**Kick-off: robot vacuum and mop with self-emptying dock**

Customers with pets or little time want clean hard floors and low carpets without handling dust every day. We will make a household robot that vacuums and mops, and a mains dock that charges it and empties its dust bin unaided. Plan for 60,000 sets a year.

**Getting about**
- Passes under furniture with 110 mm of room and between chair legs 360 mm apart.
- Crosses door sills of up to 18 mm.
- Travels at 0.25 m/s or more.
- Finds its way, and its dock, in the dark. Stops at stairs, at obstacles and when it is lifted.

**Cleaning**
- At least 3,500 Pa of sealed suction.
- Carries at least 200 ml of dust and 200 ml of water.
- Runs two hours on a charge.
- The user can clear wound hair and take off the mop without tools.

**Dock**
- Stands with its back to a wall. Dock and docked robot together take no more than 420 mm of width, 600 mm out from the wall and 260 mm of height.
- Stores at least 1.8 litres of dust.
- Runs on 230 V, 50 Hz, and draws no more than 920 W.

**General**
- Robot and dock together weigh no more than 6.5 kg.
- Expect fine dust, hair, loose cords, spilt water and knocks against furniture.
- Safety to IEC 60335-1 and 60335-2-2. Fingers must not reach a fan with the bin out, and the dock's vacuum must not run while it is open or has nothing to catch the dust.

Processes, suppliers and the split between bought and made parts are open. Please come back with a layout, the load cases behind it, and a plain statement of any target that is missed.

**Design reasoning**

## What the brief turns into

- **Sill.** I allow 3 kg for the robot, 30 N. With 70 mm wheels at an 18 mm edge, the lever is √(35² − 17²) = 31 mm. That takes 0.92 N m, or 0.46 N m per wheel.
- **Speed.** 0.25 m/s needs 68 rpm at the wheel.
- **Blocked dock.** A 26 kPa fan pulls on the bag hatch: 0.026 N/mm² × 15,500 mm² = 400 N.
- **Energy.** At full power, pump and electronics aside, the ratings add up to 47.5 W: blower 28, roller 8, wheels 8, side brush 1.5, laser scanner 2. Two hours would take 95 Wh.

## Choices that set the layout

| Choice | Taken | Rejected |
|---|---|---|
| Dock | Fan beside bag, 372 mm wide | Fan under bag: 112 + 165 = 277 mm, over the 260 limit |
| Emptying | Dock sucks at 26 kPa | Robot's blower pushes at 4 kPa: √(4/26) = 0.39 of the air speed |
| Wheels | Sprung arms, 27 mm drop | Fixed wheels: the floor pan clears 10 mm, so on an 18 mm sill they can hang 8 mm in the air |
| Finding the way | Turning laser scanner, 100 mm high overall | Camera: needs light |
| Battery | Four 18650 cells of 3.5 Ah, 50 Wh | Two such packs for two hours at full power: 38 mm stacked, of 47 between floor and scanner, which leaves 9 for the main board; with its plugs it takes 11 |

The scanner stands in a turret. Battery and main board lie in the nose, the wheels and roller in the middle, and one drawer with dust bin and water tank at the back. The dock sucks through a port in that drawer.

## Wheels that stay on the floor

Each wheel has a 12 V motor of 370 size and three spur stages: 44/12 × 48/12 × 44/12 = 53.8. At 4,600 rpm that gives 85.5 rpm, or 0.31 m/s. The rated 0.15 N m pulls 4.3 N at the tyre and takes 1.3 W from a 4 W motor. The 0.6 N m peak covers the sill's 0.46.

Grip is harder. A smooth tyre at that edge would need a friction coefficient of tan 61° = 1.8, so the tyre has two staggered rows of lugs, 1.8 mm deep, to hook on it.

The gearcase is the arm. The tyre's middle lies 9.4 mm inboard of the nearer bearing's, and the two 685 bearings are 13 mm apart, so 15 N at the tyre loads the nearer one with 15 × 22.4/13 = 26 N. A spring of about 6 N, 48 mm above the pivot, presses the tyre down 48 mm behind it with about 6 N. At full drop only about 2 N remain.

A steel counterweight of 210 g in the nose offsets most of the full tank. I estimate that the centre of mass then stays 7 mm ahead of the axle, which leaves the caster under 2 N.

## Roller, air and water

The roller's motor is geared 44/12 × 22/12 = 6.7 to 1, for 1,190 rpm. At 0.05 N m that is 6.2 W from an 8 W motor, so the gears may lose about a fifth.

Dirt goes up through a 34 × 14 mm port into the bin, and air through a pleated filter to a bought 4,000 Pa blower. Silicone flaps at the inlet and the emptying port let the blower and the dock each draw its own way. A small pump feeds four weep holes over the cloth.

Two latches free the roller's guard, and the end cap pulls off with its bearing. The mop has two finger catches. A screw in the side brush would call for a screwdriver, so an O-ring under the hub holds it, as another holds the caster. The ring is 4.8 mm across and the hub's hole 4.2, so it grips by (4.8 − 4.2)/2 = 0.3 mm a side and yields to a pull. Squeezed from 0.8 to 0.5 mm, its cord just fills the 1 mm wide groove, so the force of that pull is to be tested.

## Keeping 26 kPa inside the dock

The nozzle follows the bin's round back and carries a silicone lip. The duct keeps close to 800 mm² from nozzle to bag. A grid of ribs 10 mm deep stiffens the hatch. A bag switch and a reed at the hatch lie in series with the fan relay's coil. Were the dock board's three mains plugs alike, a swap could run the fan with the hatch open. So their headers have 5, 4 and 3 ways with only the end pins, 15.8, 11.9 and 7.9 mm apart, and no plug meets both pins of another's header.

## Pieces at 60,000 a year

This volume carries hard moulds and progressive dies.

| Pieces | Material | Process and what it asks |
|---|---|---|
| Chassis | PC-ABS V0 | Moulded; 0.6° draft, 3.5° where steel shuts on steel |
| Robot covers, bin, mop carrier | ABS | Moulded; slides for grilles and ports |
| Gearcases, wheel carriers | PC-ABS | Moulded along the gear pins; carriers upright |
| Gears, caster wheel | Acetal | Moulded; gates off the teeth |
| Dock shells, ducts, chamber | ABS V0 | Moulded |
| Dock panel, side windows, rim | PC V0 | Moulded |
| Tyres | TPE | Moulded over the wheels |
| Flaps, seals | Silicone | Pressed; beads stripped from the mould |
| Axles, caster stem | Steel C10C | Cold headed; axle journals ground |
| Contacts | Brass C260, nickel plated | Strips stamped, pins headed |
| Gaskets, foam filters | Foam | Die cut |
| Counterweight | Steel S235 | Sawn, drilled, zinc plated |

Motors, blowers, scanner, pump, pack, mains supply, sensors, bearings, pleated filter, bag and screws are bought.

## Leads that cross moving joints

Wheel leads bend down onto the swinging arms. The upper shell's leads have loops, so that it can be held 100 mm up while they are plugged in. Those to the rear run above the deck, clear of the bin. 

## Building and opening it

The chassis takes sensors, battery, side brush drive, counterweight and board, then the roller and wheel modules from below. Duct, blower, pump and bin follow, then shell, top plate and bumper. Side brush, roller, guard and mop go in last. For service, mop and bumper come off first, then the upper shell, which six screws hold from below. Each wheel module is then unhooked from its spring, unplugged and freed by three screws. The battery lies under the main board and a strap.

## Check against the brief

| Target | Verdict |
|---|---|
| 110 mm high, 360 mm wide | Met: 100 and 325; only soft bristles reach further |
| Sill of 18 mm | Torque met; grip and the mop's crossing to be tested |
| 0.25 m/s | Met at rated load: 0.31 |
| Dark, stairs, obstacles, lifting | **Missed for stairs behind;** other sensors fitted, to be tested |
| 3,500 Pa | Not yet shown: the blower is rated 4,000 at 14.4 V; leakage and a low pack are to be tested |
| 200 ml dust, 200 ml water | Met: 63 and 66 cm² × 3.7 cm = about 230 and 240 ml |
| Two hours | **Missed at full suction:** 4 × 3.6 × 3.5 = 50 Wh, and 50 Wh / 47.5 W = 63 minutes at most. Makers quote run time at reduced suction. There two hours allow 25 W on average, against 19.5 rated without the blower; cells of 2.6 Ah would allow only 18.7. Whether the 5.5 W above those ratings carry pump, electronics and useful suction is to be tested. Full suction needs a pack of more than 95 Wh and room for it; whether reduced suction will do is for the buyer to say, whose answer isn't in |
| Hair and mop without tools | Met for roller and mop, by two latches and two catches; the side brush's pull is to be tested |
| 420 × 600 × 260 mm | Met with the hatch shut: 372 × 530 × 234; bristles add under 10 mm in front, which leaves 60 for the mains plug. Open, the hatch rises to about 380 |
| 1.8 litres in the dock | Met: 2 |
| 230 V, 920 W | Not yet shown: 900 W for the fan and 20 W for charging would just reach the limit, with the mains supply's losses on top, so the dock's controller stops charging while the fan runs. Five lamps then take 5 × 0.02 A × 20 V = 2 W, and I allow 5 W for relay, controller and losses: 907 W. That is only 13 W under, so the draw is to be measured; if it is over, the fan must be a smaller one |
| 6.5 kg | Estimated at 5.5; to be weighed |
| 60,000 a year | Processes suit it; not costed |
| IEC 60335 | To be tested; V0 plastics round the mains parts and under the battery, interlocks on bag and hatch, grating before the blower. Its outlet has none: whether a finger gets in there with the bin out must be worked out |
| Low carpets | Pick-up to be tested. The mop can't lift, so the controller must keep off carpets while it is on |
| Dust, cords, spilt water, knocks | Felt washers, guard bars and sprung bumper fitted, to be tested. How boards and blower are kept from spilt water isn't shown; seals or drains must be designed |

Still open:
- The caster is lightly loaded with a full tank and no mop. The acceleration that lifts it must be worked out, and the drive kept below it.
- Nothing reports a full bag, so emptying can fail unseen. A pressure sensor in the duct must be added.
- Many low-voltage plugs are alike, so their leads need marking, and each sensor a check after assembly: a swap could disarm a cliff sensor.
- Some short ribs and bosses have sharp roots, which drop tests must clear.

## Stairs behind the robot

No cliff sensor looks backwards, so the robot can back off a stair. Two must be added behind the wheels; their place beside the mop has to be worked out.

The model that follows lacks these two sensors. They hold up its release.

design.py (build123d, millimetres) builds the pieces and their assembly, and ends with product, the parts list, where each made piece names the folder of its shop programs. Its other words: bodies: what moves as one, the first standing still; joins: how the copies of a body hold; joints: a tree, each at 0 in the pose drawn; stops: copies that meet at the end of a range; couples: gears, screws, belts and cables; followers: pushed along until they touch; rolls: how it runs on the floor; springs: their two ends; cables: drawn only; order: each copy with the way it comes from, and how far; show: about six seconds of the product at work; along: threaded on before the wire is fixed; limbs: a latch, tab or flap that bends as part of its piece; yearly: how many are made in a year; spec: the ratings, loads, sizes and flows of such a product; drives: what moves each axis; tools: tool points with their payload. Part 1 of 5:

FILE: design.py
"""Robot vacuum and mop with a self-emptying dock. The robot faces -y and stands backed against the dock."""
import math
from collections import namedtuple

from build123d import *


# ---- Moulding and screws
DRAFT = 0.6
LEAN = math.tan(math.radians(DRAFT))
WALL = 2
COVE, SHUT_OFF = WALL / 2, 3.5                     # the radius of inside corners; the lean of edges where a mould's halves shut on each other
SIDES = (1, -1)                                    # the robot's left, its right
BOSS, PILOT, CLEAR = 5.8, 2.3, 3.2                 # for 2.9 thread-forming screws
SMALL_BOSS, SMALL_PILOT, SMALL_CLEAR = 4.8, 1.75, 2.5    # for 2.2
CUP, CUP_BORE, CUP_SEAT = 9.4, 6.4, 12.5            # sunk screw seats in the underside
LEAD_IN, GRIP = 0.3, 0.08                          # chamfer at a hole's mouth; interference of a pin or peg in plastic
PEG, PEG_PITCH = 2.4, 8                            # locating pegs of the small sensors

# ---- Robot body
BODY_R, RIM_R, STRIP_R = 161.5, 158, 163
FLOOR, SILL, LEDGE, DECK, RIM_Z = 10, 22, 23.3, 74, 81
FLOOR_TOP, DECK_TOP = FLOOR + WALL, DECK + WALL
HULL_R, DECK_R, LIP_R = 140, 151, 149
RAMP_R, RAMP_TOP = 123, 20.5                       # the nose's ramp takes a step of 20
BODY_FRONT, BUMPER_END, STRIP_END, STEP_Y = 13, 7, -10.5, 74
PLATE_R, PLATE_EDGE, PLATE_T, CROWN = 146, 81.5, 2.5, 1.5
RIDGE_X, RIDGE_W, COLLAR_R = 124, 2.4, 41
HOOK_ANGLES = (45, 135, 225, 315)
TURRET, TURRET_R, TURRET_TOP, TURRET_SLIT = (0, -26), 34.5, 100, 91.5
POST_ANGLES, CAP_SCREW_ANGLES, CAP_SCREW_R = (0, 120, 240), (60, 180, 300), 41
BUTTON_Y, BUTTON_W, BUTTON_L, KEY_PITCH = -104, 21, 38, 18
GRILLE_COLUMNS = ((16, 20), (23, 39), (43.5, 57), (61, 72), (75, 83), (87, 93))
GRILLE_ROWS, GRILLE_Z, GRILLE_PITCH, GRILLE_SLOT, GRILLE_DEPTH = 10, 28.8, 4.9, 2.2, 1.1
WINDOW = ((-47, 44, 4.5), (0, 42.5, 600), (47, 44, 4.5), (32, 63.5, 20), (-32, 63.5, 20))
STRIP_TOP, STRIP_SCREW_R, STRIP_SCREW_ANGLES = 31, 155.5, (14, 36, 68, 89)
BUMPER_TRAVEL, BUMPER_SWAY = 4, 2
KEY_SEAT, KEY_PLAY, KEY_TRAVEL = 79.2, 0.3, 0.25
GUIDE_PINS = ((62, -136), (148, 2))
BUMPER_SPRING = (46, -134, 69.5)
BUMPER_PAD_Y, CRADLE_Z = -147.8, 64
SHELL_SCREWS = ((42, -128), (-42, -128), (147, 23), (-147, 23), (127, 78), (-112, 91))
TOWER_TOP = 50
PAD, PAD_SIZE, PAD_BOSS = (45, -114), 16, (45, -101.5, 18)
CONTACT_X, CONTACT_Z, CONTACT_LEG, CONTACT_SCREW_R, STRIP_T = 68, 73, 69.5, 147, 0.4
CONTACT_W, CONTACT_NOSE = 18, 3                                   # width of the robot's plates, radius of the dock's pins
CLIFFS = ((0, -148, 0), (144, -25, 81), (-144, -25, -81))        # x, y, turn
CLIFF_SIZE, CLIFF_Z = (28, 7.6), (22, 34)
CARPET, CARPET_D, CARPET_Z = (27, -136), 14, (21, 29.5)
CARPET_TURN, CARPET_HEADER = 11, (3.2, 7.2, 3.4, 5)               # the sensor's socket: offset, length, width, height
RECEIVERS = ((0, -146, 58, 0), (6.8, 141.5, DECK, 180), (-6.8, 141.5, DECK, 180))      # x, y, top, turn
EYE = (0.7, 12, 69.3, 73)                                         # a rear receiver's window beside the divider: x, x, z, z
LEAD_SLOTS = ((-9, 9, 25, 41), (-10, 10, 120, 134))               # the rear leads run above the deck, clear of the bin
LIDAR_SCREWS, LIDAR_Z = ((31, -52), (-31, -52), (26, 6)), 66
KEY_BOARD_Z, KEY_SCREWS = 66, ((18, BUTTON_Y), (-18, BUTTON_Y))
BOARD_T, BOARD_Z, BOARD_BOX = 1.6, 42, (-64, 64, -121, -36)
BOARD_SCREWS = ((58, -92), (-58, -92), (58, -41), (-58, -41))
BATTERY_Y, BATTERY_SIZE, STRAP_Z = -65.5, (135, 37, 19), 33       # four 18650 cells
STRAP_SCREWS = ((34, -88), (-34, -88), (0, -43))
SPEAKER = (134, 54, 28)
WEIGHT, WEIGHT_D, WEIGHT_Z = (85, -84.5), 30, (21, 61)            # the counterweight to tank and bin, opposite the side brush's motor
WEIGHT_BORE, WEIGHT_BOSS_TOP = 7, WEIGHT_Z[1] - 3

# ---- Drive wheels. A gear stage is (module, pinion teeth, wheel teeth).
TRACK, WHEEL_D, TYRE_W, HUB_D, LUGS = 212, 70, 18, 61, 20
AXLE = (6, WHEEL_D / 2)
STAGES = ((0.5, 12, 44), (0.6, 12, 48), (0.8, 12, 44))
SHIFT, BACKLASH = 0.3, 0.15
GEAR_U = [sum(m * (a + b) / 2 for m, a, b in STAGES[:k]) for k in range(4)]
WHEEL_RATIO = math.prod(b / a for m, a, b in STAGES)
ARM_SLOPE, ARM_DROP = 10.6, 31
MOTOR = (AXLE[0] - GEAR_U[3] * math.cos(math.radians(ARM_SLOPE)), AXLE[1] + GEAR_U[3] * math.sin(math.radians(ARM_SLOPE)))
PIVOT, SPRING_EYE, SPRING_POST = (-42, 19), (-45, 67.5), (125, 30.5)
CASE_X, CASE_WALL, CASE_DEPTH, CASE_R = 116.5, 1.6, 12.6, (14, 21)
CASE_SCREWS = ((-9.6, 0), (41, 21), (41, -21))
PLANE_A, PLANE_B, PIN_FOOT = (2.2, 7.4), (7.8, 12), 0.6           # the gears' two planes, the floor under their pins
PIN_BOSS, PIN_SEATS, GEAR_BORE = 3.5, (1.98, 2.05), 2.15          # the pins are pressed into the tub, and slip into the cover
Frame = namedtuple("Frame", "d length boss boss_h shaft pitch thread")     # a motor's can, front boss, shaft and two screws
FRAME_370, FRAME_365 = Frame(24.4, 30.8, 6.4, 1.5, 2, 17, 3), Frame(27.7, 32.6, 10, 2.6, 2.3, 16, 2.5)     # wheel motors, roller motor
MOTOR_PAD = 0.6                                                   # keeps the 365 frame's boss under the first gear
BEARING_685, BEARING_684, BEARING_6700 = (5, 11, 5), (4, 9, 4), (10, 15, 4)     # bore, outside, width
SEAT_MOUTH = 0.02                                                 # a bearing's tapered seat is so much wider at its mouth: 70 N push it home, half of what its balls bear
BEARING_Z, AXLE_D = (-3.6, 9.4), BEARING_685[0]                   # the bearings are pressed on journals ground to k5, up to the axle's collar
WELL = ((72, -64, 1), (135, -64, 1), (135, 30.5, 1), (119, 30.5, 3.5), (119, 46, 1), (94.5, 46, 1), (94.5, -20, 3.5), (72, -20, 1))
WELL_WALL, WELL_MOUTH = 2.5, -33
FLAT_FLOOR = ((106, -69), (106, 20), (134, 20), (134, 51))        # the left half of the floor that the wells stand on
CARRIER_SCREWS, CARRIER_EAR = ((81.5, -58.8), (87, -25)), (139, -47)
DROP_SWITCH, DROP_SWITCH_Z = (117.8, -53), 15                     # its beam is freed 23 down, past the drop at a step

# ---- Caster and side brush
CASTER, CASTER_TRAIL, CASTER_D, CASTER_W, CASTER_ROOF, STEM_TOP = (0, -116.5), 7.5, 18, 20, 29, 38
BRUSH, BRUSH_R, BRUSH_ANGLES = (-99, -89), 82, (40, 160, 280)
BRUSH_MOTOR, BRUSH_SCREWS, BRUSH_DECK = (-80, -86), ((-65, -106), (-106, -72)), 16.5

# ---- Roller
ROLLER, ROLLER_X, CORE_R, HOOD_R = (24, 19), (-68, 74), 10, 20.5
ROLLER_R = ROLLER[1] + 0.8                                        # the floor bends blades and bristles back by 0.8
ROLLER_MID = sum(ROLLER_X) / 2
BAR_OFFSET, BLADE_SKEW, BLADE_ANGLES, ROW_ANGLES = 29, 8, (0, 180), (60, 120, 240, 300)
ROW_PEGS, ROW_PEG = (8, 36, 56), 2                                # along each half of a bristle row
IDLER_TEETH, SOCKET_TEETH = 36, 22
ROLLER_U = [0, GEAR_U[1], GEAR_U[1] + STAGES[1][0] * (STAGES[1][1] + IDLER_TEETH) / 2]
ROLLER_U.append(ROLLER_U[2] + STAGES[1][0] * (IDLER_TEETH + SOCKET_TEETH) / 2)
ROLLER_RATIO = STAGES[0][2] / STAGES[0][1] * SOCKET_TEETH / STAGES[1][1]
TRAIN_SLOPE, SOCKET_BEARINGS = 54, (0.8, CASE_DEPTH)              # the socket gear turns in a 6700 and a 684 ball bearing
ROLLER_MOTOR = (ROLLER[0] - ROLLER_U[3] * math.cos(math.radians(TRAIN_SLOPE)), ROLLER[1] + ROLLER_U[3] * math.sin(math.radians(TRAIN_SLOPE)))
HOOD_X, CAP_X = (-70.5, 88.5), (ROLLER_X[1] + 0.3, ROLLER_X[1] + 6.9)
TRAIN_EARS, TRAIN_SCREWS = ((25, 18), (25, -18)), ((-9.6, 0), (41, 11.5), (41, -11.5))
ROLLER_BAY = ((92, -2), (92, 72), (-92, 72), (-92, -17.5, 1), (-69.5, -17.5), (-69.5, -28), (3, -28), (3, -2))
HOUSING_SCREWS = ((96, 58.5), (-96, 58.5), (50, -6), (-1, -6), (-57, -25))
GUARD_BOX, GUARD_MOUTH, GUARD_Z = (-88, 88, 1, 70), (-67, 75, 6, 42), 8
SCRAPER_SCREWS, GUARD_LATCH_X, GUARD_LATCH_W = ((-65, 58), (0, 58), (67, 58)), 42, 20
GUARD_TAB_X, GUARD_TAB_W, GUARD_STEM = 28, 14, (3.75, 4.95)       # two tongues reach through the hood's front wall
ROOF, ROOF_PLAN = 44, ((93, 14), (93, 46), (-93, 46), (-93, 30), (-48, 30), (-48, 26), (-30, 26), (-30, 14))

# ---- Air, water and the rear module
PORT, PORT_Z = (34, 14), 33.5
BLOWER, BLOWER_Z, BLOWER_TURN = (-62, 65), 46.5, 25
BLOWER_SCREWS, BLOWER_EAR_Z = ((-42, 32), (-87, 35), (-35.5, 95)), 54
DUCT_SCREWS, DUCT_EAR_Z = ((-88, 86), (-35, 80)), 31
PUMP, PUMP_SCREWS, PUMP_PORTS = (62, 55), ((49, 28), (75, 28)), 8    # x, z of its axis
DRIP_X, COUPLING = PUMP[0] - PUMP_PORTS / 2, (PUMP[0] + PUMP_PORTS / 2, PUMP[1])
COUPLING_SCREWS = ((73, 42), (81, 42))
BIN_X, BIN_R, BIN_FRONT, BIN_WING, BIN_NECK = 116.5, 159, 56, 103, -24
BIN_Z, BIN_TOP, BAY_TOP = (SILL + 0.2, 61), 66, 66.5
DIVIDER_X, NICHE, NICHE_ROOF = 29, (21, 146), 49
FLAP_STUDS, FLAP_STUD_Z, FLAP_Y = (-12, 12), 45.8, (BIN_FRONT + WALL + 0.3, NICHE[1])
FILTER_BOX, FOLDS, VANE = (-90, -26, 108, 120), 48, ((DIVIDER_X, 108), (-8, 128))
FLAP_T, FLAP_ROOT, FLAP_OPEN = 2.5, FLAP_STUD_Z - 3, 45
LID_HINGE, LID_OPEN, FILL = (2, 53.2, 63.4), 100, (85, 95)
LID_CATCH, LID_CATCH_BEND = (-30, 139, 53), 4.5
LATCH_Y, LATCH_TRAVEL = 151.8, 3
MOP_FRONT, MOP_X, MOP_Z, MOP_R, MOP_BLOCK_END = 76, 128, 4, 160, 57.5       # the side blocks end square, at this angle
MOP_CATCH_ANGLE, MOP_CATCH_SPAN, MOP_PEGS = 38, (-13, 17), ((70, 130), (-70, 130))      # a catch's arm, from its free end to its root
MOP_NOSE, BINDING_BACK, CLOTH_T = 66, 86.5, MOP_Z + 1             # the carrier squeezes the cloth by 1 on the floor
BEAD, BEAD_D, BEAD_PITCH = (79.5, 7), 3, 36                       # the binding's bead slides into a channel
RUNNEL_Y, WEEP_PITCH = (88.5, 95, 98.2), 64
HOOK_TAPES, TAPE_SIZE, TAPE_RECESS = ((-62, 112), (62, 112), (0, 142)), (70, 20), 0.8
MAGNET, REED = (6, 3), (14, 3)                                    # diameter and height; length and width
MAGNET_SEAT = MAGNET[0] + 0.15                                    # with room for glue
BIN_MAGNET, BIN_REED = (108, 66), (103, 68.5, FLOOR_TOP)
MOP_MAGNET, MOP_REED = (-29.3, 87.9, 16), (-29.3, 83, SILL)

# ---- Dock, about the middle of its footprint
DOCK_Y, DOCK_W, DOCK_D, DOCK_H = 264, 372, 205, 234
DOCK_CORNER, DOCK_END_R, DOCK_WALL = 68, 260, 2.5
SHELL_TOP, SHELL_FOOT, SEAM_Y, TONGUE = 200, 1, 3, 3
BASE_Z, DOCK_DECK = 3, 220
BASE_TOP = BASE_Z + WALL
RIB_PITCH, RIB_Z, RIB_COUNT = 3, 5.5, 65
VENT_COLUMNS, VENT_Z, VENT_COUNT = ((139, 159), (113, 133), (87, 107)), 50.5, 15
CORD_Z, INLET = 25, (0, 52)
SIDE_WINDOW = (-28.5, 50.5, 46, 20, 8)                            # y, z, length, height, corner
PANEL_X, PANEL_TOP, PANEL_CORNER, PANEL_Y, DISH = 96.5, 142, 57, -100.6, 9
HATCH_X, HATCH_TOP, HATCH_HINGE, HATCH_OPEN = (13, 169), 231, (15.2, 225.5), 104
INDICATOR = (30, 4, 206)                                          # length, height, z
FRONT_LUGS = ((112, -92), (-112, -92), (175.5, -14), (-175.5, -14))
REAR_LUGS = ((60, 92), (-60, 92), (166, 62), (-166, 62))
FEET = ((135, -62), (-135, -62), (135, 66), (-135, 66))
NOZZLE, NOZZLE_Z, DUCT_Y, BAG_INLET = (46, 23, 4), 36.5, (-82, -60), (91, 184)
NOZZLE_R, NOZZLE_LIP = BIN_R + 2.5, (BIN_R - 0.5, 2.5, 0.6)         # the nozzle's end follows the bin; the lip's reach, flare and edge
PANEL_SCREWS = ((30, 22), (-30, 22), (-16, 68))
CHAMBER, CHAMBER_R, AIR_BOX_TOP = (24, 158, -54, 78), 30, 28
CHAMBER_MID = ((CHAMBER[0] + CHAMBER[1]) / 2, (CHAMBER[2] + CHAMBER[3]) / 2)
COLLAR_Y, COLLAR_FOOT, BAG_Z = CHAMBER[2] + 5.4, BAG_INLET[1] - 28, (49, 214)
RAIL_X, TENON_Y, TENON_FOOT = (26, 33.3, 36.4), COLLAR_Y + 1, COLLAR_FOOT - 5           # a collar rail's lip, slot and outside; the back and the end of its tenon
CHAMBER_SCREWS = [(CHAMBER_MID[0] + x, CHAMBER_MID[1] + y) for x in (-30, 30) for y in (-34, 34)]
DECK_SCREWS = ((48, -66), (132, -66), (48, 85.5), (122, 85.5))
FAN, FAN_Z, CAPSULE_R, CAPSULE_TOP = (-88, 22), 36, 60, 158
CAPSULE_SCREW_ANGLES, CAPSULE_TURN, GROMMET_R = (10, 155, 260), 45, 38
DOCK_BOARD_BOX, DOCK_BOARD_Z = (-134, -38, -86, -48), 14
DOCK_BOARD_SCREWS = ((-129, -53), (-43, -53), (-43, -81), (-100, -81))
SUPPLY, SUPPLY_SCREWS = (84, -73), ((50, -73), (118, -73))
BEACON, BEACON_Z = (16, 10, 6.8), 71                              # on the middle line, level with the robot's rear receivers
DECK_SNAPS, SNAP_Z, SNAP_W, BARB = ((-178.7, 14, 180), (-80, 95.9, 90)), 182, 12, 0.8     # a leg's outer face: x, y, the way that it looks
HATCH_PIN, KNUCKLES = (3, 28), (14, 22, 34, 42)                   # the hatch's knuckle lies between two of the deck's
BAG_SWITCH, HATCH_MAGNET, HATCH_REED_X = (113, 162), (115, -63, 223), 110
GROMMET_HOLE = 15                                                 # passes the motor's plug


# ---- Sketches
def poly(*corners):
    """A face through corners (x, y) or (x, y, radius)."""
    face = Face(Wire.make_polygon([(x, y, 0) for x, y, *_ in corners]))
    for x, y, *radius in corners:
        if radius and radius[0]:
            face = face.fillet_2d(radius[0], [face.vertices().sort_by_distance((x, y, 0))[0]])
    return face if face.normal_at().Z > 0 else -face


def rect(x0, x1, y0, y1, r=0):
    return poly((x0, y0, r), (x1, y0, r), (x1, y1, r), (x0, y1, r))


def oblong(x, y, w, h, r=0):
    return rect(x - w / 2, x + w / 2, y - h / 2, y + h / 2, r)


def disc(x, y, d):
    return Face(Wire.make_circle(d / 2, Plane((x, y, 0))))


def ring(x, y, d, bore):
    return Face(disc(x, y, d).outer_wire(), [disc(x, y, bore).outer_wire()])


def polar(r, angle, about=(0, 0)):
    return about[0] + r * math.cos(math.radians(angle)), about[1] + r * math.sin(math.radians(angle))


def link(a, ra, b, rb=None):
    """Two circles and the tangents between them."""
    rb = rb or ra
    way = math.degrees(math.atan2(b[1] - a[1], b[0] - a[0]))
    side = math.degrees(math.acos((ra - rb) / math.dist(a, b)))
    p, q, r, s = polar(ra, way + side, a), polar(ra, way - side, a), polar(rb, way - side, b), polar(rb, way + side, b)
    return Face(Wire([Edge.make_three_point_arc(p, polar(-ra, way, a), q), Edge.make_line(q, r), Edge.make_three_point_arc(r, polar(rb, way, b), s), Edge.make_line(s, p)]))


def grown(corners, by):
    """The corners of a counter-clockwise polygon, with its sides moved outward."""
    out = []
    for before, at, after in zip([corners[-1], *corners], corners, [*corners[1:], corners[0]]):
        a, b = (Vector(*at[:2]) - Vector(*before[:2])).normalized(), (Vector(*after[:2]) - Vector(*at[:2])).normalized()
        shift = Vector(a.Y + b.Y, -a.X - b.X) * by / (1 + a.dot(b))
        out.append((at[0] + shift.X, at[1] + shift.Y, *(r + by * math.copysign(1, a.cross(b).Z) for r in at[2:])))
    return out


def flip(side, corners):
    return [(side * x, *rest) for x, *rest in corners]


def pairs(places):
    """Each place on the left, and its image on the right."""
    return [(side * x, *rest) for x, *rest in places for side in SIDES]


def blunted(face, radius, concave=False):
    """A face with its convex corners rounded, or its concave ones."""
    spots = [(corner, disc(corner.X, corner.Y, 0.2)) for corner in face.vertices()]
    corners = [corner for corner, spot in spots if (spot - face if concave else spot & face).area < 0.42 * spot.area]
    return face.fillet_2d(radius, corners) if corners else face


def spun(shape, angle, about=(0, 0)):
    return shape.rotate(Axis((*about, 0), (0, 0, 1)), angle)


def gear(module, teeth, shift, half_pitch_on=False):
    """An involute outline of 20 degrees, with a tooth on +x or half a pitch further."""
    pressure, pitch_r = math.radians(20), module * teeth / 2
    base, root, tip = pitch_r * math.cos(pressure), pitch_r + module * (shift - 1.25), pitch_r + module * (shift + 1)
    involute = lambda angle: math.tan(angle) - angle
    half = lambda r: math.degrees((math.pi / 2 + 2 * shift * math.tan(pressure) - BACKLASH) / teeth + involute(pressure) - involute(math.acos(min(base / r, 1))))
    foot = max(base, root)
    flank, edges = (foot, (foot + tip) / 2, tip), []
    for k in range(teeth):
        at = (k + half_pitch_on / 2) * 360 / teeth
        rise, fall = [polar(r, at - half(r)) for r in flank], [polar(r, at + half(r)) for r in flank[::-1]]
        edges += [Edge.make_three_point_arc(*rise), Edge.make_line(rise[2], fall[0]), Edge.make_three_point_arc(*fall)]
        gap = [polar(r, a) for r, a in ((foot, at + half(foot)), (root, at + half(foot)), (root, at + 360 / teeth - half(foot)), (foot, at + 360 / teeth - half(foot)))]
        edges += [Edge.make_line(p, q) for p, q in zip(gap, gap[1:]) if math.dist(p, q) > 1e-6]
    return Face(Wire(edges))


# ---- Features
def prism(sketch, start, end, draft=DRAFT, along="z"):
    """A sketch extruded from start to end, narrowing by the draft. Along y the sketch's axes are x, z; along x they are y, z."""
    plane, sign = {"z": (Plane.XY, 1), "y": (Plane.XZ, -1), "x": (Plane.YZ, 1)}[along]
    plane = plane.offset(sign * start)
    way = plane.z_dir * sign * (end - start)
    solid = Solid.extrude(plane * sketch.face(), way)
    if not draft:
        return solid
    walls = [f for f in solid.faces() if abs(f.normal_at().dot(plane.z_dir)) < 0.5]
    return solid.draft(walls, Plane(plane.origin, z_dir=way), draft)


def coved(sketch, start, end, radius=COVE, draft=DRAFT, along="z"):
    """A prism that is rounded at its corners and round its end: the room of a pocket with fillets."""
    solid = prism(blunted(sketch.face(), radius + 0.1 + abs(end - start) * math.tan(math.radians(draft))), start, end, draft, along)
    return solid.fillet(radius, solid.edges().group_by(getattr(Axis, along.upper()))[-1 if end > start else 0])


def footed(sketch, start, end, radius=COVE, draft=DRAFT):
    """An upright prism with a fillet round its foot."""
    size = sketch.bounding_box()
    floor = prism(oblong(*tuple(size.center())[:2], size.size.X + 10, size.size.Y + 10), start, 2 * start - end, 0)
    solid = floor + prism(sketch, start, end, draft)
    return solid.fillet(radius, solid.edges().filter_by_position(Axis.Z, start - 0.01, start + 0.01).filter_by(Plane.XY) - floor.edges()) - floor


def turned(profile, about=(0, 0), start=0, sweep=360):
    """A profile of (radius, z) or (radius, z, fillet), revolved about an upright axis."""
    section = Plane.XZ * (profile if isinstance(profile, Face) else poly(*profile)).face()
    return spun(Solid.revolve(section, sweep, Axis.Z), start).translate((*about, 0))


def listed(items):
    return list(items) if isinstance(items, (list, tuple)) else [items]


def cut(solids):
    add(listed(solids), mode=Mode.SUBTRACT)


def pad(sketches, start, end, draft=DRAFT, along="z", foot=0):
    """foot: the radius of a fillet round its root."""
    add([footed(face, start, end, foot, draft) if foot else prism(face, start, end, draft, along) for s in listed(sketches) for face in s.faces()])


def pocket(sketches, start, end, draft=DRAFT, along="z", cove=0):
    """cove: the radius of its inside corners."""
    cut([coved(face, start, end, cove, draft, along) if cove else prism(face, start, end, draft, along) for s in listed(sketches) for face in s.faces()])


def round_corners(part, places, radius=COVE):
    """Fillets the long edges that pass nearest to the places."""
    edges = part.edges().filter_by(lambda edge: edge.length > 10)
    fillet([edges.sort_by_distance(at)[0] for at in places], radius)


def bosses(places, d, start, end, along="z", foot=0):
    """Round bosses, d across at their free end."""
    pad([disc(x, y, d + 2 * LEAN * abs(end - start)) for x, y, *_ in places], start, end, DRAFT, along, foot)


def holes(places, d, start, end, draft=0, along="z"):
    pocket([disc(x, y, d) for x, y, *_ in places], start, end, draft, along)


def bores(places, d, mouth, end, draft=0, along="z"):
    """Holes with a lead-in at their mouth."""
    neck = mouth + math.copysign(LEAD_IN + 0.1, end - mouth)
    cut([prism(disc(x, y, across), mouth, to, lean, along) for x, y, *_ in places for across, to, lean in ((d, end, draft), (d + 2 * LEAD_IN, neck, 45))])


def bearing_seat(at, bearing, mouth, floor, along="z"):
    """A tapered seat that grips the outer ring, most at its floor."""
    bores([at], bearing[1] + SEAT_MOUTH, mouth, floor, DRAFT, along)


def pilots(places, d, mouth, end, along="z"):
    """Cored holes for thread-forming screws, d across halfway along the screw's grip."""
    bores(places, d + 2 * LEAN * 1.5 * d, mouth, end, DRAFT, along)


def screw_cups(places):
    """Seats that sink a screw's head into the underside."""
    pad([disc(x, y, CUP) for x, y in places], FLOOR, FLOOR_TOP, 0)
    pad([disc(x, y, CUP) for x, y in places], FLOOR_TOP, CUP_SEAT + WALL)
    holes(places, CUP_BORE, FLOOR, CUP_SEAT, DRAFT)
    holes(places, CLEAR, CUP_SEAT, CUP_SEAT + WALL)


# ---- Robot: chassis and covers
def wall_r(z):
    """The outside radius of the side wall and bumper at a height."""
    return BODY_R + (RIM_R - BODY_R) * (z - SILL) / (RIM_Z - SILL)


def drum(inset):
    """The solid inside the side wall's surface, set in by inset."""
    return turned([(0, FLOOR), (wall_r(FLOOR) - inset, FLOOR), (wall_r(RIM_Z) - inset, RIM_Z), (0, RIM_Z)])


def dome(drop):
    """The solid under the top plate's crown, set down by drop."""
    reach = PLATE_R + 4
    height = lambda r: (r, PLATE_EDGE + CROWN * (1 - (r / PLATE_R) ** 2) - drop)
    foot = [height(reach), (reach, DECK_TOP), (0, DECK_TOP), height(0)]
    return turned(Face(Wire([Edge.make_three_point_arc(height(0), height(reach / 2), height(reach)), *(Edge.make_line(p, q) for p, q in zip(foot, foot[1:]))])))


def cliff_outline(x, y, turn, margin):
    return spun(oblong(x, y, CLIFF_SIZE[0] + 2 * margin, CLIFF_SIZE[1] + 2 * margin, 1.5 + margin), turn, (x, y))


def carpet_header(margin):
    offset, length, width, _ = CARPET_HEADER
    return spun(oblong(0, offset, length + 2 * margin, width + 2 * margin), CARPET_TURN)


def catch_outline(side, r0, r1, t0, t1):
    """A patch at one of the mop's side catches: r0 to r1 outward, t0 to t1 along the rim toward the back."""
    return spun(rect(r0, r1, *sorted((side * t0, side * t1))), 90 - side * (90 - MOP_CATCH_ANGLE))


def peg_places(x, y, turn):
    return [polar(s * PEG_PITCH / 2, turn, (x, y)) for s in SIDES]


def button_outline(margin):
    reach = (BUTTON_L - BUTTON_W) / 2
    return link((0, BUTTON_Y - reach), BUTTON_W / 2 + margin, (0, BUTTON_Y + reach))


STRIP_SCREWS = pairs([polar(STRIP_SCREW_R, a - 90) for a in STRIP_SCREW_ANGLES])
CAP_SCREWS = [polar(CAP_SCREW_R, a, TURRET) for a in CAP_SCREW_ANGLES]
CONTACT_R = wall_r(CONTACT_LEG)
CONTACT_ANGLES = [math.degrees(math.acos(s * CONTACT_X / (CONTACT_R + STRIP_T + CONTACT_NOSE))) for s in SIDES]       # each pin meets its plate's middle
CONTACT_SCREWS = [polar(CONTACT_SCREW_R, a) for a in CONTACT_ANGLES]
BUMPER_SWITCHES = pairs([(GUIDE_PINS[0][0], GUIDE_PINS[0][1] + 3)])


def under_roof(foot):
    """The room under the roller bay's roof, widening down to foot."""
    return prism(poly(*ROOF_PLAN), ROOF, foot, -SHUT_OFF)


def under_cradle(side, foot):
    """The room under the cradle of a bumper spring, widening down to foot."""
    return prism(cradle_outline(side), CRADLE_Z, foot, -SHUT_OFF)


def cradle_outline(side):
    return oblong(side * BUMPER_SPRING[0], BUMPER_SPRING[1] - 0.5, 10.4, 13)


def under_stop(side, foot):
    """The room under the top of the wedge that backs an arm's up stop, widening down to foot."""
    return prism(oblong(side * CASE_X, WELL[0][1] + 1.5, 6, 4), MOTOR[1], foot, -SHUT_OFF)


def carrier_tabs():
    (front_x, front_y), (tail_x, tail_y) = CARRIER_SCREWS
    tabs = [(71, -65), (front_x + 3.2, -65), (front_x + 3.2, front_y + 3.2), (71, front_y + 3.2)], [(tail_x - 3.2, tail_y - 3.2), (94, tail_y - 3.2), (94, -19), (tail_x - 3.2, -19)]
    return [poly(*flip(s, corners)) for s in SIDES for corners in tabs]


def drip_notch():
    return prism(rect(DRIP_X - 3, DRIP_X + 3, STEP_Y - WALL - 0.1, STEP_Y + 3), SILL - WALL, FLOOR, -SHUT_OFF)

def make_chassis():
    well_outside, nose_end, seat = grown(WELL, WELL_WALL), WELL[0][1] - 1, CUP_SEAT + WALL
    spring_x, spring_y, spring_z = BUMPER_SPRING
    with BuildPart() as part:
        # Nose: a tub with a ramped edge, bulged and dished for the side brush
        nose = turned([(0, FLOOR), (RAMP_R, FLOOR), (HULL_R - 0.1, RAMP_TOP), (HULL_R, LEDGE), (HULL_R - 0.6, DECK), (0, DECK)])
        add([nose & prism(rect(-150, 150, -150, nose_end), FLOOR, DECK, 0), prism(disc(*BRUSH, 37), BRUSH_DECK - WALL, DECK)])
        room = turned([(0, FLOOR_TOP), (RAMP_R - 0.5, FLOOR_TOP), (HULL_R - 2.4, RAMP_TOP + 0.8, 2 * COVE), (HULL_R - 1.8, DECK), (0, DECK)]) + coved(disc(*BRUSH, 33.4), DECK, BRUSH_DECK)
        cut(room - turned([(0, FLOOR), (30, FLOOR), (17.5, BRUSH_DECK), (0, BRUSH_DECK)], BRUSH))
        cut(turned([(0, FLOOR), (25, FLOOR), (16.5, BRUSH_DECK - WALL), (0, BRUSH_DECK - WALL)], BRUSH))
        # Middle floor, rear tub and the raised floor of the bin's bay
        pad(rect(-136, 136, nose_end - 1, BODY_FRONT + 1), FLOOR, FLOOR_TOP, 0)
        add(turned([(0, FLOOR), (HULL_R, FLOOR), (RIM_R, SILL - WALL), (BODY_R, SILL - WALL), (BODY_R, SILL), (0, SILL)]) & prism(rect(-170, 170, BODY_FRONT, STEP_Y), SILL, FLOOR))
        cut(turned([(0, FLOOR_TOP), (HULL_R - 0.7, FLOOR_TOP), (RIM_R - 0.7, SILL), (0, SILL)]) & prism(poly((-136, 0), (136, 0), (136, 15.5), (170, 15.5), (170, STEP_Y - WALL), (-170, STEP_Y - WALL), (-170, 15.5), (-136, 15.5)), SILL, FLOOR_TOP))
        pad(disc(0, 0, 2 * BODY_R) & rect(-170, 170, STEP_Y - 1, 170), SILL - WALL, SILL, 0)
        pad(ring(0, 0, 2 * BIN_R, 2 * BIN_R - 4) & rect(-81, 81, 0, 170), SILL - WALL, 14)
        round_corners(part, [(0, STEP_Y, SILL - WALL), (0, BIN_R - 2, SILL - WALL), (0, STEP_Y - WALL, FLOOR_TOP), *pairs([(130, STEP_Y - WALL, 17)])])
        # Wheel wells, waisted at the ledges, with the walls that close the gap behind the bumper; the caster's socket
        pad([poly(*flip(s, well_outside)) for s in SIDES], FLOOR, DECK)
        pad(disc(*CASTER, 53.4), FLOOR, CASTER_ROOF + WALL)
        round_corners(part, [(0, CASTER[1] + 26.7, FLOOR_TOP)])
        for x in (120.8, 123):
            round_corners(part, pairs([(x, -66, 50)]))
        root = well_outside[1][0] - 0.15
        gaps = [poly(*flip(s, [(136, 11), (root, 11), (root, BODY_FRONT, COVE), (153, BODY_FRONT), (153, 15.5), (root, 15.5, COVE), (root, 17.5), (136, 17.5)])) for s in SIDES]
        pad(gaps, SILL, DECK)
        pad([gap & rect(-139.5, 139.5, 14.5, 20) for gap in gaps], SILL, FLOOR_TOP, -DRAFT)
        floor = prism(poly(*FLAT_FLOOR, *flip(-1, FLAT_FLOOR)[::-1]), FLOOR, SILL, 0)
        add([footed(poly(*flip(s, grown(WELL, WELL_WALL - 0.05))), FLOOR_TOP, SILL) & floor for s in SIDES])
        for end in (FLOOR, DECK):
            pocket([poly(*flip(s, WELL)) for s in SIDES], LEDGE, end, -DRAFT)
        pocket([poly(*flip(s, [(121.5, -68), (141, -68), (141, WELL_MOUTH), (121.5, WELL_MOUTH)])) for s in SIDES], FLOOR, LEDGE)
        pad(carrier_tabs(), seat, seat + WALL, 0)
        bosses(pairs([CARRIER_EAR]), BOSS, LEDGE, LEDGE + 9)
        # Wedges back the carriers' up stops, which set the ride height
        wedge = prism(poly((nose_end, LEDGE), (WELL[0][1], LEDGE), (WELL[0][1] + 0.6, MOTOR[1]), (nose_end, MOTOR[1])), -HULL_R, HULL_R, 0, "x")
        add([wedge & under_stop(s, SILL) for s in SIDES])
        # Roller bay, bridged by a roof that carries blower and pump
        pad([disc(x, y, CUP + 4) for x, y in HOUSING_SCREWS], FLOOR_TOP, seat + WALL, SHUT_OFF)
        pocket(poly(*ROLLER_BAY), FLOOR, seat)
        holes(HOUSING_SCREWS, CUP + 0.5, FLOOR, seat, DRAFT)
        bosses([*HOUSING_SCREWS, *pairs(CARRIER_SCREWS)], BOSS, seat + WALL, SILL)
        pad(poly(*ROOF_PLAN), ROOF, ROOF + WALL, 0)
        add([prism(oblong(s * 93.1, 30, 3, 50), ROOF, FLOOR_TOP) & under_roof(FLOOR_TOP) for s in SIDES])
        round_corners(part, pairs([(91.6, 38, ROOF), (92.4, 38, ROOF + WALL)]))
        pad([rect(-28, 52, 14, 16), rect(72, 93, 14, 16), rect(-28, 40, 44, 46)], ROOF + WALL, ROOF + 7)
        bosses(BLOWER_SCREWS[:2], BOSS, ROOF + WALL, BLOWER_EAR_Z, foot=COVE)
        bosses([*PUMP_SCREWS, *COUPLING_SCREWS], SMALL_BOSS, ROOF + WALL, PUMP[1] - 1, foot=COVE)
        # Bay: guides and stop for the bin, seats for duct, blower and speaker
        pad(poly((BIN_X + 0.3, 100), (BIN_X + 0.3, BIN_FRONT - 0.3, COVE), (106, BIN_FRONT - 0.3), (106, 53.5), (BIN_X + 2.5, 53.5), (BIN_X + 2.5, 100)), SILL, 42)
        pad(poly((BIN_X + 0.3, STEP_Y - 1), (BIN_X + 0.3, BIN_FRONT - 0.3, COVE), (106, BIN_FRONT - 0.3), (106, 53.5), (BIN_X + 2.5, 53.5), (BIN_X + 2.5, STEP_Y - 1)), SILL, FLOOR_TOP, -DRAFT)
        round_corners(part, [(x, 86, SILL) for x in (BIN_X + 0.3, BIN_X + 2.5)])
        pad(rect(BIN_NECK - 2.5, BIN_NECK - 0.3, STEP_Y, 100), SILL, 42, foot=COVE)
        bosses(DUCT_SCREWS, BOSS, SILL, DUCT_EAR_Z, foot=COVE)
        bosses(BLOWER_SCREWS[2:], BOSS - 0.4, SILL, BLOWER_EAR_Z, foot=COVE)
        hull = turned([(0, FLOOR + 1), (HULL_R - 0.3, FLOOR + 1), (RIM_R - 0.3, SILL - 1), (RIM_R, DECK), (0, DECK)])
        add(prism(ring(*SPEAKER[:2], 21.5, 17), FLOOR, SPEAKER[2]) & hull)
        # The caster's bush, sensor sleeves and the towers for the shell's screws
        bosses([CASTER], 8.5, CASTER_ROOF + WALL, STEM_TOP, foot=COVE)
        pad(disc(*CARPET, CARPET_D + 3.8), FLOOR, CARPET_Z[1] + WALL)
        pad([cliff_outline(*c, 1.7) for c in CLIFFS], *CLIFF_Z)
        pad([rect(-13, 13, -143.5, -138.6), *(poly(*flip(s, [(136, -31), (139, -31), (141.5, -13), (136, -13)])) for s in SIDES)], CLIFF_Z[0], CASTER_ROOF + 1)
        for x, y in SHELL_SCREWS:
            pad(disc(x, y, 11.4), FLOOR_TOP if y < 0 else SILL - WALL if y >= STEP_Y else 14, TOWER_TOP)
        add([prism(rect(x - 4.4, x + 4.4, BODY_FRONT + 1, y), FLOOR, TOWER_TOP - WALL) & hull for x, y in SHELL_SCREWS if 0 < y < STEP_Y])       # webs tie the middle towers to the walls
        round_corners(part, [(x, y + 5.7, SILL) for x, y in SHELL_SCREWS if y >= STEP_Y + 10])
        # Ledges that guide the bumper, and cradles for its springs
        (pin_x, pin_y), (end_x, end_y) = GUIDE_PINS
        pushed_wall = disc(0, BUMPER_TRAVEL, 2 * (wall_r(LEDGE + 2.5) - 2.2))       # a knock ends on the front ledges, not on the pins
        pad([poly(*flip(s, [(pin_x - 8, -127.6), (pin_x - 8, -150), (pin_x + 8, -150), (pin_x + 8, -120.2)])) & pushed_wall for s in SIDES], LEDGE, LEDGE + 2.5, 0)
        pad([poly(*flip(s, [(136.5, -6), (end_x + BUMPER_SWAY, -6), (end_x + BUMPER_SWAY, 14), (136.5, 14)])) for s in SIDES], LEDGE, LEDGE + 2.5, 0)
        pad([cradle_outline(s) - disc(0, 0, 2 * HULL_R - 2.6) for s in SIDES], CRADLE_Z, DECK)
        add([under_cradle(s, LEDGE) & prism(ring(0, 0, 2 * HULL_R + 1.4, 2 * HULL_R - 2.6), CRADLE_Z, LEDGE) for s in SIDES])
        # Battery well and the bosses in the nose
        pad([oblong(0, BATTERY_Y + s * (BATTERY_SIZE[1] / 2 + 1.1), 100, 1.8) for s in SIDES], FLOOR_TOP, 26, foot=COVE)
        pad([oblong(s * (BATTERY_SIZE[0] / 2 + 1.3), BATTERY_Y - 5.5, 2.4, 5) for s in SIDES], FLOOR_TOP, 26)
        bosses(STRAP_SCREWS, BOSS - 0.4, FLOOR_TOP, STRAP_Z, foot=COVE)
        bosses(BOARD_SCREWS, BOSS - 0.4, FLOOR_TOP, BOARD_Z, foot=COVE)
        bosses(BRUSH_SCREWS[:1], BOSS, FLOOR_TOP, BRUSH_DECK + 10)
        bosses(BRUSH_SCREWS[1:], BOSS, BRUSH_DECK - 1.5, BRUSH_DECK + 10)
        bosses(pairs([PAD_BOSS]), SMALL_BOSS, FLOOR_TOP, PAD_BOSS[2])
        # The counterweight stands on a cross of ribs, and is drawn down on them by the boss in its bore
        add([prism(spun(oblong(*WEIGHT, WEIGHT_D - 1, 1.5), a, WEIGHT), FLOOR_TOP, WEIGHT_Z[0]) & nose.translate((0, 0, WALL / 2)) for a in (0, 90)])
        bosses([WEIGHT], BOSS - 0.4, FLOOR_TOP, WEIGHT_BOSS_TOP)
        # All that stands in the ramp is trimmed to it, but for the pads' frames
        cut(turned([(RAMP_R + 0.05, FLOOR), (HULL_R + 12, FLOOR), (HULL_R + 12, CARPET_Z[0]), (HULL_R + 0.8, CARPET_Z[0])], start=235, sweep=62))
        pad([oblong(x, y, PAD_SIZE + 3.6, PAD_SIZE + 3.6, 2) for x, y in pairs([PAD])], FLOOR_TOP, PAD_BOSS[2] - 0.3)
        pad([oblong(x, y, PAD_SIZE + 3.6, PAD_SIZE + 3.6, 2) for x, y in pairs([PAD])], FLOOR_TOP, FLOOR, 0)
        # Pockets and windows
        pocket(disc(*CASTER, 49), FLOOR, CASTER_ROOF, cove=COVE)
        holes([CARPET], CARPET_D + 0.5, FLOOR, CARPET_Z[1], DRAFT)
        pocket(carpet_header(0.3).translate((*CARPET, 0)), CARPET_Z[1], CARPET_Z[1] + WALL, 0)
        pocket([cliff_outline(*c, 0.1) for c in CLIFFS], *CLIFF_Z, -DRAFT)
        holes(SHELL_SCREWS, 7.6, FLOOR, TOWER_TOP - WALL, DRAFT)
        holes(SHELL_SCREWS, CLEAR, TOWER_TOP - WALL, TOWER_TOP)
        bores([CASTER], 4.2, STEM_TOP, CASTER_ROOF)
        bores([CASTER], 4.2, CASTER_ROOF, STEM_TOP)
        holes([BRUSH], 11, FLOOR, BRUSH_DECK)
        pocket(link(BRUSH, 15, BRUSH_MOTOR, 12.5), BRUSH_DECK + 6, BRUSH_DECK)       # the gear motor's seat
        # The bumper's front pins run in slots; its end pins have room to sway, so that a hit on one side trips that side's switch
        pocket([link((s * pin_x, pin_y + 0.2), 1.7, (s * pin_x, pin_y + BUMPER_TRAVEL + 0.2)) for s in SIDES], LEDGE, LEDGE + 2.5, 0)
        pocket([oblong(s * (end_x + 1), end_y + BUMPER_TRAVEL / 2 + 0.15, 2 * BUMPER_SWAY + 5.8, BUMPER_TRAVEL + 3.4, 1) for s in SIDES], LEDGE, LEDGE + 2.5, 0)
        holes([p for x, y in BUMPER_SWITCHES for p in peg_places(x, y, 0)], PEG + 0.1, LEDGE, LEDGE + 2.5)
        pocket([poly((s * spring_x - 3.5, spring_z - 3.5, 3.4), (s * spring_x + 3.5, spring_z - 3.5, 3.4), (s * spring_x + 3.6, DECK), (s * spring_x - 3.6, DECK)) for s in SIDES], spring_y, -145, 0, "y")
        pocket([oblong(x, y, PAD_SIZE + 0.3, PAD_SIZE + 0.3) for x, y in pairs([PAD])], FLOOR, RAMP_TOP, -DRAFT)
        pocket([poly(*flip(s, [(29, -122, 2), (60, -122, 3), (60, -112, 3), (68, -112, 3), (68, -105, 3), (61, -105, 2), (61, -99, 3), (29, -99, 3)])) - oblong(s * PAD[0], PAD[1], PAD_SIZE + 4, PAD_SIZE + 4, 2) for s in SIDES], FLOOR, FLOOR + 0.6, 0)
        pocket(rect(-41, 47, -85, -36, 2), FLOOR, FLOOR + 0.3, 0)
        holes([(0, -42)], 4, FLOOR, FLOOR + 0.6)
        pocket([catch_outline(s, 151.6, 155.5, -3.3, 3.3) for s in SIDES], SILL - WALL, SILL, 0)
        holes(MOP_PEGS, 4.2, SILL - WALL, SILL)
        cut(drip_notch())
        # Notches for the leads, and posts for the arm springs' hooks
        pocket([oblong(0, -139, 26, 8), *(oblong(*notch) for notch in pairs([(71, -52, 8, 20), (136, -54, 8, 14), (60.5, -125, 9, 12)]))], DECK, DECK - 13)
        pocket([oblong(s * (SPRING_POST[0] + k * 2.8), SPRING_POST[1] + 1, 2.4, 6) for s in SIDES for k in SIDES], DECK, SPRING_EYE[1] - 1)
        # Pilot holes
        pilots([*HOUSING_SCREWS, *pairs(CARRIER_SCREWS)], PILOT, seat, SILL)
        pilots(pairs([CARRIER_EAR]), PILOT, LEDGE, LEDGE + 9)
        pilots(STRAP_SCREWS, PILOT, STRAP_Z, FLOOR_TOP + 1)
        pilots(BOARD_SCREWS, PILOT, BOARD_Z, BOARD_Z - 20)
        pilots([WEIGHT], PILOT, WEIGHT_BOSS_TOP, WEIGHT_BOSS_TOP - 20)
        pilots(BRUSH_SCREWS, PILOT, BRUSH_DECK + 10, BRUSH_DECK + 1)
        pilots(BLOWER_SCREWS[:2], PILOT, BLOWER_EAR_Z, ROOF)
        pilots(BLOWER_SCREWS[2:], PILOT, BLOWER_EAR_Z, BLOWER_EAR_Z - 20)
        pilots(DUCT_SCREWS, PILOT, DUCT_EAR_Z, SILL)
        pilots([*PUMP_SCREWS, *COUPLING_SCREWS], SMALL_PILOT, PUMP[1] - 1, ROOF + WALL)
        pilots(pairs([PAD_BOSS]), SMALL_PILOT, PAD_BOSS[2], FLOOR_TOP - 0.7)
    return part.part


def grille_slots(through):
    """The side grille: three columns of seven slots are open, the others are blind."""
    slots = []
    for column, (y0, y1) in enumerate(GRILLE_COLUMNS):
        for row in range(GRILLE_ROWS):
            if through == (2 <= column <= 4 and 2 <= row <= 8):
                z, r = GRILLE_Z + row * GRILLE_PITCH, GRILLE_SLOT / 2
                slots.append(prism(link((y0 + r, z), r, (y1 - r, z)), 132, 165, 0, "x"))
    return slots


def eyes():
    x0, x1, z0, z1 = EYE
    return [poly(*flip(s, [(x0 + 0.1, z0), (x1, z0, 1.5), (x1, z1, 1.5), (x0 + 0.1, z1)])) for s in SIDES]


def make_upper_shell():
    with BuildPart() as part:
        # Side wall, rim and gutter behind the bumper; a flat deck throughout
        add(turned([(LIP_R - 1, DECK), (LIP_R + 1.5, DECK), (RIM_R - 3.3, RIM_Z - 2.2), (wall_r(RIM_Z - 2.2) - 2.2, RIM_Z - 2.2, 0.8), (BODY_R - 2.2, SILL), (BODY_R, SILL), (RIM_R, RIM_Z, 2.4), (RIM_R - 4.2, RIM_Z, 2), (LIP_R, DECK_TOP), (LIP_R - 1, DECK_TOP)]) & prism(rect(-170, 170, BODY_FRONT, 170), SILL, RIM_Z))
        pad((disc(0, 0, 2 * DECK_R) & rect(-170, 170, -170, BODY_FRONT + 0.6)) + disc(0, 0, 2 * LIP_R - 1), DECK, DECK_TOP, 0)
        pocket(rect(-BIN_X - 0.5, BIN_X + 0.5, SILL - 1, BAY_TOP), 95, 170, 0, "y")
        # Bosses and ribs under the deck
        for at in SHELL_SCREWS:
            bosses([at], BOSS - 0.2, DECK, TOWER_TOP, foot=COVE if math.hypot(*at) < LIP_R - 4 else 0)
        bosses(LIDAR_SCREWS, BOSS, DECK, LIDAR_Z, foot=COVE)
        bosses(KEY_SCREWS, SMALL_BOSS, DECK, KEY_BOARD_Z + BOARD_T, foot=COVE)
        bosses(CAP_SCREWS, SMALL_BOSS, DECK, DECK - 3.5)
        bosses(CONTACT_SCREWS, SMALL_BOSS, DECK, CONTACT_LEG)
        bosses(CONTACT_SCREWS, SMALL_BOSS, DECK_TOP, DECK_TOP + 1)
        x, y, top, turn = RECEIVERS[0]
        bosses(peg_places(x, y, turn), PEG + 2.4, DECK, top)
        divider = [(RECEIVERS[1][1] - 2, EYE[2]), (RIM_R - 0.5, EYE[2]), (RIM_R - 1, RIM_Z - 1.6), (RIM_R - 4.2, RIM_Z - 1.6), (LIP_R, DECK + 1), (RECEIVERS[1][1] - 2, DECK + 1)]
        add(prism(poly(*divider), -1, 1, 0, "x") & prism(rect(-EYE[0] - 0.1, EYE[0] + 0.1, 130, 170), RIM_Z, EYE[2]))
        pad([rect(x - 0.8, x + 0.8, BIN_FRONT + 2, y) for x, y in ((-12, 136), (100, 96))], DECK, BAY_TOP - 0.5, foot=0.8)
        # Windows and holes
        holes([TURRET], 61, DECK, DECK_TOP)
        pocket(button_outline(-1.5), DECK, DECK_TOP, 0)
        pocket([spun(rect(PLATE_R - 4.2, PLATE_R - 1.3, -4.5, 4.5), a) for a in HOOK_ANGLES], DECK, DECK_TOP, 0)
        pocket([oblong(s * BUMPER_SPRING[0], -149.3, 10, 12) for s in SIDES], DECK, DECK_TOP, 0)
        pocket([spun(oblong(158.5, 0, 7, CONTACT_W + 0.6), a) for a in CONTACT_ANGLES], BAY_TOP, CONTACT_LEG + 0.5)
        pocket([*(rect(*slot, 2) for slot in LEAD_SLOTS), *(spun(rect(119, 135, -3, 3, 2), a) for a in CONTACT_ANGLES)], DECK, DECK_TOP, 0)
        pocket(eyes(), 152, 160, 0, "y")
        pilots(SHELL_SCREWS, PILOT, TOWER_TOP, DECK - 3)
        pilots(LIDAR_SCREWS, PILOT, LIDAR_Z, DECK + 0.6)
        pilots(KEY_SCREWS, SMALL_PILOT, KEY_BOARD_Z + BOARD_T, DECK)
        pilots(CAP_SCREWS, SMALL_PILOT, DECK_TOP, DECK - 3.5)
        pilots(CONTACT_SCREWS, SMALL_PILOT, CONTACT_LEG, DECK_TOP + 1)
        for x, y, top, turn in RECEIVERS:
            holes(peg_places(x, y, turn), PEG + 0.1, top, DECK_TOP)
        slots = [*grille_slots(True), *(Compound(grille_slots(False)) - drum(GRILLE_DEPTH)).solids()]
        cut([*slots, *(s.mirror(Plane.YZ) for s in slots)])
    return part.part


def make_top_plate():
    skirt_r = PLATE_R - 1.5
    with BuildPart() as part:
        add(dome(0) & turned([(0, DECK_TOP), (skirt_r, DECK_TOP), (skirt_r, PLATE_EDGE - 1.8), (PLATE_R, PLATE_EDGE - 1.8), (PLATE_R, PLATE_EDGE - 0.7, 0.8), (PLATE_R - 4.5, PLATE_EDGE + 3), (0, PLATE_EDGE + 3)]))
        cut(dome(PLATE_T) & prism(disc(0, 0, 2 * skirt_r - 3), DECK_TOP, RIM_Z + 2))
        # The ridge, flaring into a collar round the turret
        ridge = link((-RIDGE_X, TURRET[1]), RIDGE_W / 2, (RIDGE_X, TURRET[1])) + disc(*TURRET, 2 * COLLAR_R)
        ridge = ridge.face().fillet_2d(26, [v for v in ridge.vertices() if abs(v.X) < RIDGE_X / 2 and abs(abs(v.Y - TURRET[1]) - RIDGE_W / 2) < 0.01])
        add((prism(ridge, PLATE_EDGE - 1, PLATE_EDGE + 3, 0) & dome(-0.7)) - dome(1))
        # Ribs that stand on the deck, the button's seat and four snap hooks
        add([prism(ring(0, 0, 2 * r + 1.2, 2 * r - 1.2) & rect(-150, 150, y, 150), RIM_Z + 1, DECK_TOP) & dome(1) for r, y in ((78, -80), (112, -100))])
        pocket([rect(-9, 9, 70, 120), *(spun(rect(70, 120, -3, 3), a) for a in CONTACT_ANGLES)], DECK_TOP, DECK_TOP + 2.6, 0)       # ways for the rear leads
        add(prism(button_outline(2.5), RIM_Z + 1, KEY_SEAT, 0) & dome(1))
        hook = [(skirt_r - 1.5, DECK_TOP), (skirt_r - 1.5, DECK - 2.5), (skirt_r - 0.3, DECK - 2.5), (skirt_r + 0.7, DECK - 0.6), (skirt_r + 0.7, DECK - 0.05), (skirt_r, DECK - 0.05), (skirt_r, DECK_TOP)]
        add([turned(hook, start=a - 1.5, sweep=3) for a in HOOK_ANGLES])
        holes([TURRET], 2 * TURRET_R + 4.6, DECK_TOP, RIM_Z + 4)
        pocket(button_outline(0.25), DECK_TOP, RIM_Z + 4, 0)
    return part.part


def make_turret_cap():
    r = TURRET_R
    with BuildPart() as part:
        add(turned([(0, TURRET_TOP), (r - 4.6, TURRET_TOP - 0.3), (r - 4.2, TURRET_TOP - 0.7), (r - 3.8, TURRET_TOP - 0.3), (r - 0.4, TURRET_TOP - 0.3, 3), (r, TURRET_SLIT), (r - 2.2, TURRET_SLIT), (r - 2.4, TURRET_TOP - 2.3, 1), (0, TURRET_TOP - 2)]))
        add(turned([(r + 0.9, DECK_TOP), (r + 10.5, DECK_TOP), (r + 10.5, DECK_TOP + 1.6), (r + 2.1, DECK_TOP + 1.6), (r + 2, RIM_Z + 1.5), (r + 0.8, RIM_Z + 1.5)]))
        post = turned([(r - 2, DECK_TOP), (r + 1.4, DECK_TOP), (r + 1.4, RIM_Z + 1), (r + 0.8, RIM_Z + 1.5), (r, TURRET_SLIT), (r - 2.2, TURRET_SLIT)], start=90) & prism(rect(0, 50, -2, 2), TURRET_SLIT, DECK_TOP)
        add([spun(post, a) for a in POST_ANGLES])
        holes([polar(CAP_SCREW_R, a) for a in CAP_SCREW_ANGLES], SMALL_CLEAR, DECK_TOP, DECK_TOP + 1.6)
    return part.part


KEY_TOP = KEY_BOARD_Z + BOARD_T + 5
KEYS = [(0, BUTTON_Y + s * KEY_PITCH / 2) for s in SIDES]


def make_button():
    flange = KEY_SEAT - KEY_PLAY
    with BuildPart() as part:
        pad(button_outline(1.8), flange - 1.2, flange, 0)
        add(prism(button_outline(0), flange, RIM_Z + 3) & dome(-0.3))
        pocket(button_outline(-1.5), flange - 1.2, flange + 1.9)
        bosses(KEYS, 2.6, flange + 1.9, KEY_TOP)
        cut([prism(disc(x, y, 14), RIM_Z, RIM_Z + 3, 0) - dome(-0.1) for x, y in KEYS])
    return part.part


def make_bumper():
    foot, lip = SILL + 1, DECK_TOP + 0.2
    spring_x, _, spring_z = BUMPER_SPRING
    with BuildPart() as part:
        add(turned([(LIP_R, lip), (LIP_R + 2.5, lip), (RIM_R - 3.5, RIM_Z - 2.2), (wall_r(RIM_Z - 2.2) - 2.2, RIM_Z - 2.2), (wall_r(foot) - 2.2, foot), (wall_r(foot), foot), (RIM_R, RIM_Z, 2.4), (RIM_R - 4.2, RIM_Z, 2), (LIP_R, lip + 1.2)], start=90) & prism(rect(-170, 170, -170, BUMPER_END), foot, RIM_Z))
        pocket(poly(*((s * (wall_r(z) - 2.08), z) for s, z in ((1, foot), (1, lip), (-1, lip), (-1, foot)))), BUMPER_END + 1, -1, DRAFT, "y")       # the ends run straight inside
        # Bosses for the strip, and a flat under the lip for each one's lifter
        for x, y in STRIP_SCREWS:
            out = polar(3, math.degrees(math.atan2(y, x)), (x, y))
            add(prism(link((x, y), SMALL_BOSS / 2, out), foot + 9, foot + WALL) & drum(1))
        add(turned([(LIP_R + 1, lip), (wall_r(lip) - 1, lip), (RIM_R - 1.2, RIM_Z - 1.5), (RIM_R - 4, RIM_Z - 1.5)], start=90) & Compound([prism(oblong(x, min(y, -4), 12, 16 if abs(x) < 150 else 20), DECK, RIM_Z, 0) for x, y in STRIP_SCREWS]))
        add([prism(oblong(s * spring_x, BUMPER_PAD_Y - 4, 8, 8), RIM_Z - 1.9, spring_z - 4.5) & drum(1) for s in SIDES])
        pilots(STRIP_SCREWS, SMALL_PILOT, foot + WALL, foot + 8)
        pocket(poly(*WINDOW), -170, -140, 0, "y")
    return part.part


def make_bumper_window():
    with BuildPart() as part:
        add((prism(poly(*grown(WINDOW, -0.15)), -170, -140, 0, "y") & drum(0)) - drum(2.4))
        add((prism(poly(*grown(WINDOW, 2)), -170, -140, 0, "y") & drum(2.25)) - drum(3.45))
    return part.part


def make_bumper_strip():
    top, back = SILL + 1, BUMPER_TRAVEL
    with BuildPart() as part:
        pad(ring(0, 0, 2 * BODY_R, 2 * HULL_R + 10) & rect(-170, 170, -170, BUMPER_END), top - WALL, top, 0)
        add(turned([(BODY_R - 1, top - WALL), (STRIP_R, top - WALL, 1), (STRIP_R - 0.3, STRIP_TOP), (BODY_R + 0.15, STRIP_TOP), (BODY_R + 0.05, top), (BODY_R - 1, top)], start=90) & prism(rect(-170, 170, -170, STRIP_END), top - WALL, STRIP_TOP))
        pocket(oblong(0, -BODY_R, 7, 0.9), top, STRIP_TOP, -DRAFT)       # room for the vestige of the bumper's gate
        bosses(STRIP_SCREWS, 7, top, top + WALL)
        bosses(pairs(GUIDE_PINS), 2.9, top, top + 9)
        # Clearances for the sensors, the wheel carriers' ears and the side brush
        pocket([poly((-22, -140), (-18, -158, 4), (18, -158, 4), (22, -140)), link(CARPET, 9.6, (CARPET[0], CARPET[1] - back)), link(BRUSH, 19.2, (BRUSH[0], BRUSH[1] - back))], top - WALL, top, 0)
        pocket([poly(*flip(s, [(126, -62), (132, -72, 2), (139, -70, 2), (141, -57, 3), (147.5, -52, 4), (154.5, -12, 5), (148, -6, 2), (136, -6)])) for s in SIDES], top - WALL, top, 0)
        holes(STRIP_SCREWS, 4.6, top - WALL, top + 0.2)
        holes(STRIP_SCREWS, SMALL_CLEAR, top, top + WALL)
    return part.part


# ---- Robot: wheel modules. Gearcase, gears and wheel are built with the motor on the z axis and the train along +x.
def on_arm(y, z):
    """A point of the robot's y, z plane in the gearcase's own axes."""
    return polar(math.dist((y, z), MOTOR), math.degrees(math.atan2(z - MOTOR[1], y - MOTOR[0])) + ARM_SLOPE)


def case_outline(inset):
    return link((0, 0), CASE_R[0] - inset, (GEAR_U[3], 0), CASE_R[1] - inset)


def train_outline(inset):
    return (link((0, 0), CASE_R[0] - inset, (ROLLER_U[2], 0)) + link((ROLLER_U[2], 0), CASE_R[0] - inset, (ROLLER_U[3], 0), 9.4 - inset)).face()


def lobes(places, d):
    """Screw ears, each tied back to the gearcase's side."""
    return [link((u, v), d / 2, (u, v - math.copysign(2.5, v))) for u, v in places if v]


def gear_tub(outline, screws, pins, motor):
    """The tub that both kinds of gearcase start from. The motor is centred by its boss."""
    pad([outline(0), *lobes(screws, SMALL_BOSS + 0.2)], 0, CASE_DEPTH)
    pocket(outline(CASE_WALL), CASE_DEPTH, CASE_WALL, cove=CASE_WALL / 2)
    pad([link((u, v), SMALL_BOSS / 2, (u - 1.4, v)) for u, v in screws if not v], CASE_WALL, CASE_DEPTH)
    bosses([(u, 0) for u in pins], 4.6, CASE_WALL, PIN_BOSS)
    bores([(u, 0) for u in pins], PIN_SEATS[0], PIN_BOSS, PIN_FOOT)
    pilots(screws, SMALL_PILOT, CASE_DEPTH, 1.2)
    holes([(0, 0)], motor.boss + 0.1, -MOTOR_PAD, CASE_WALL)
    holes([(0, s * motor.pitch / 2) for s in SIDES], motor.thread + 0.3, -MOTOR_PAD, CASE_WALL)
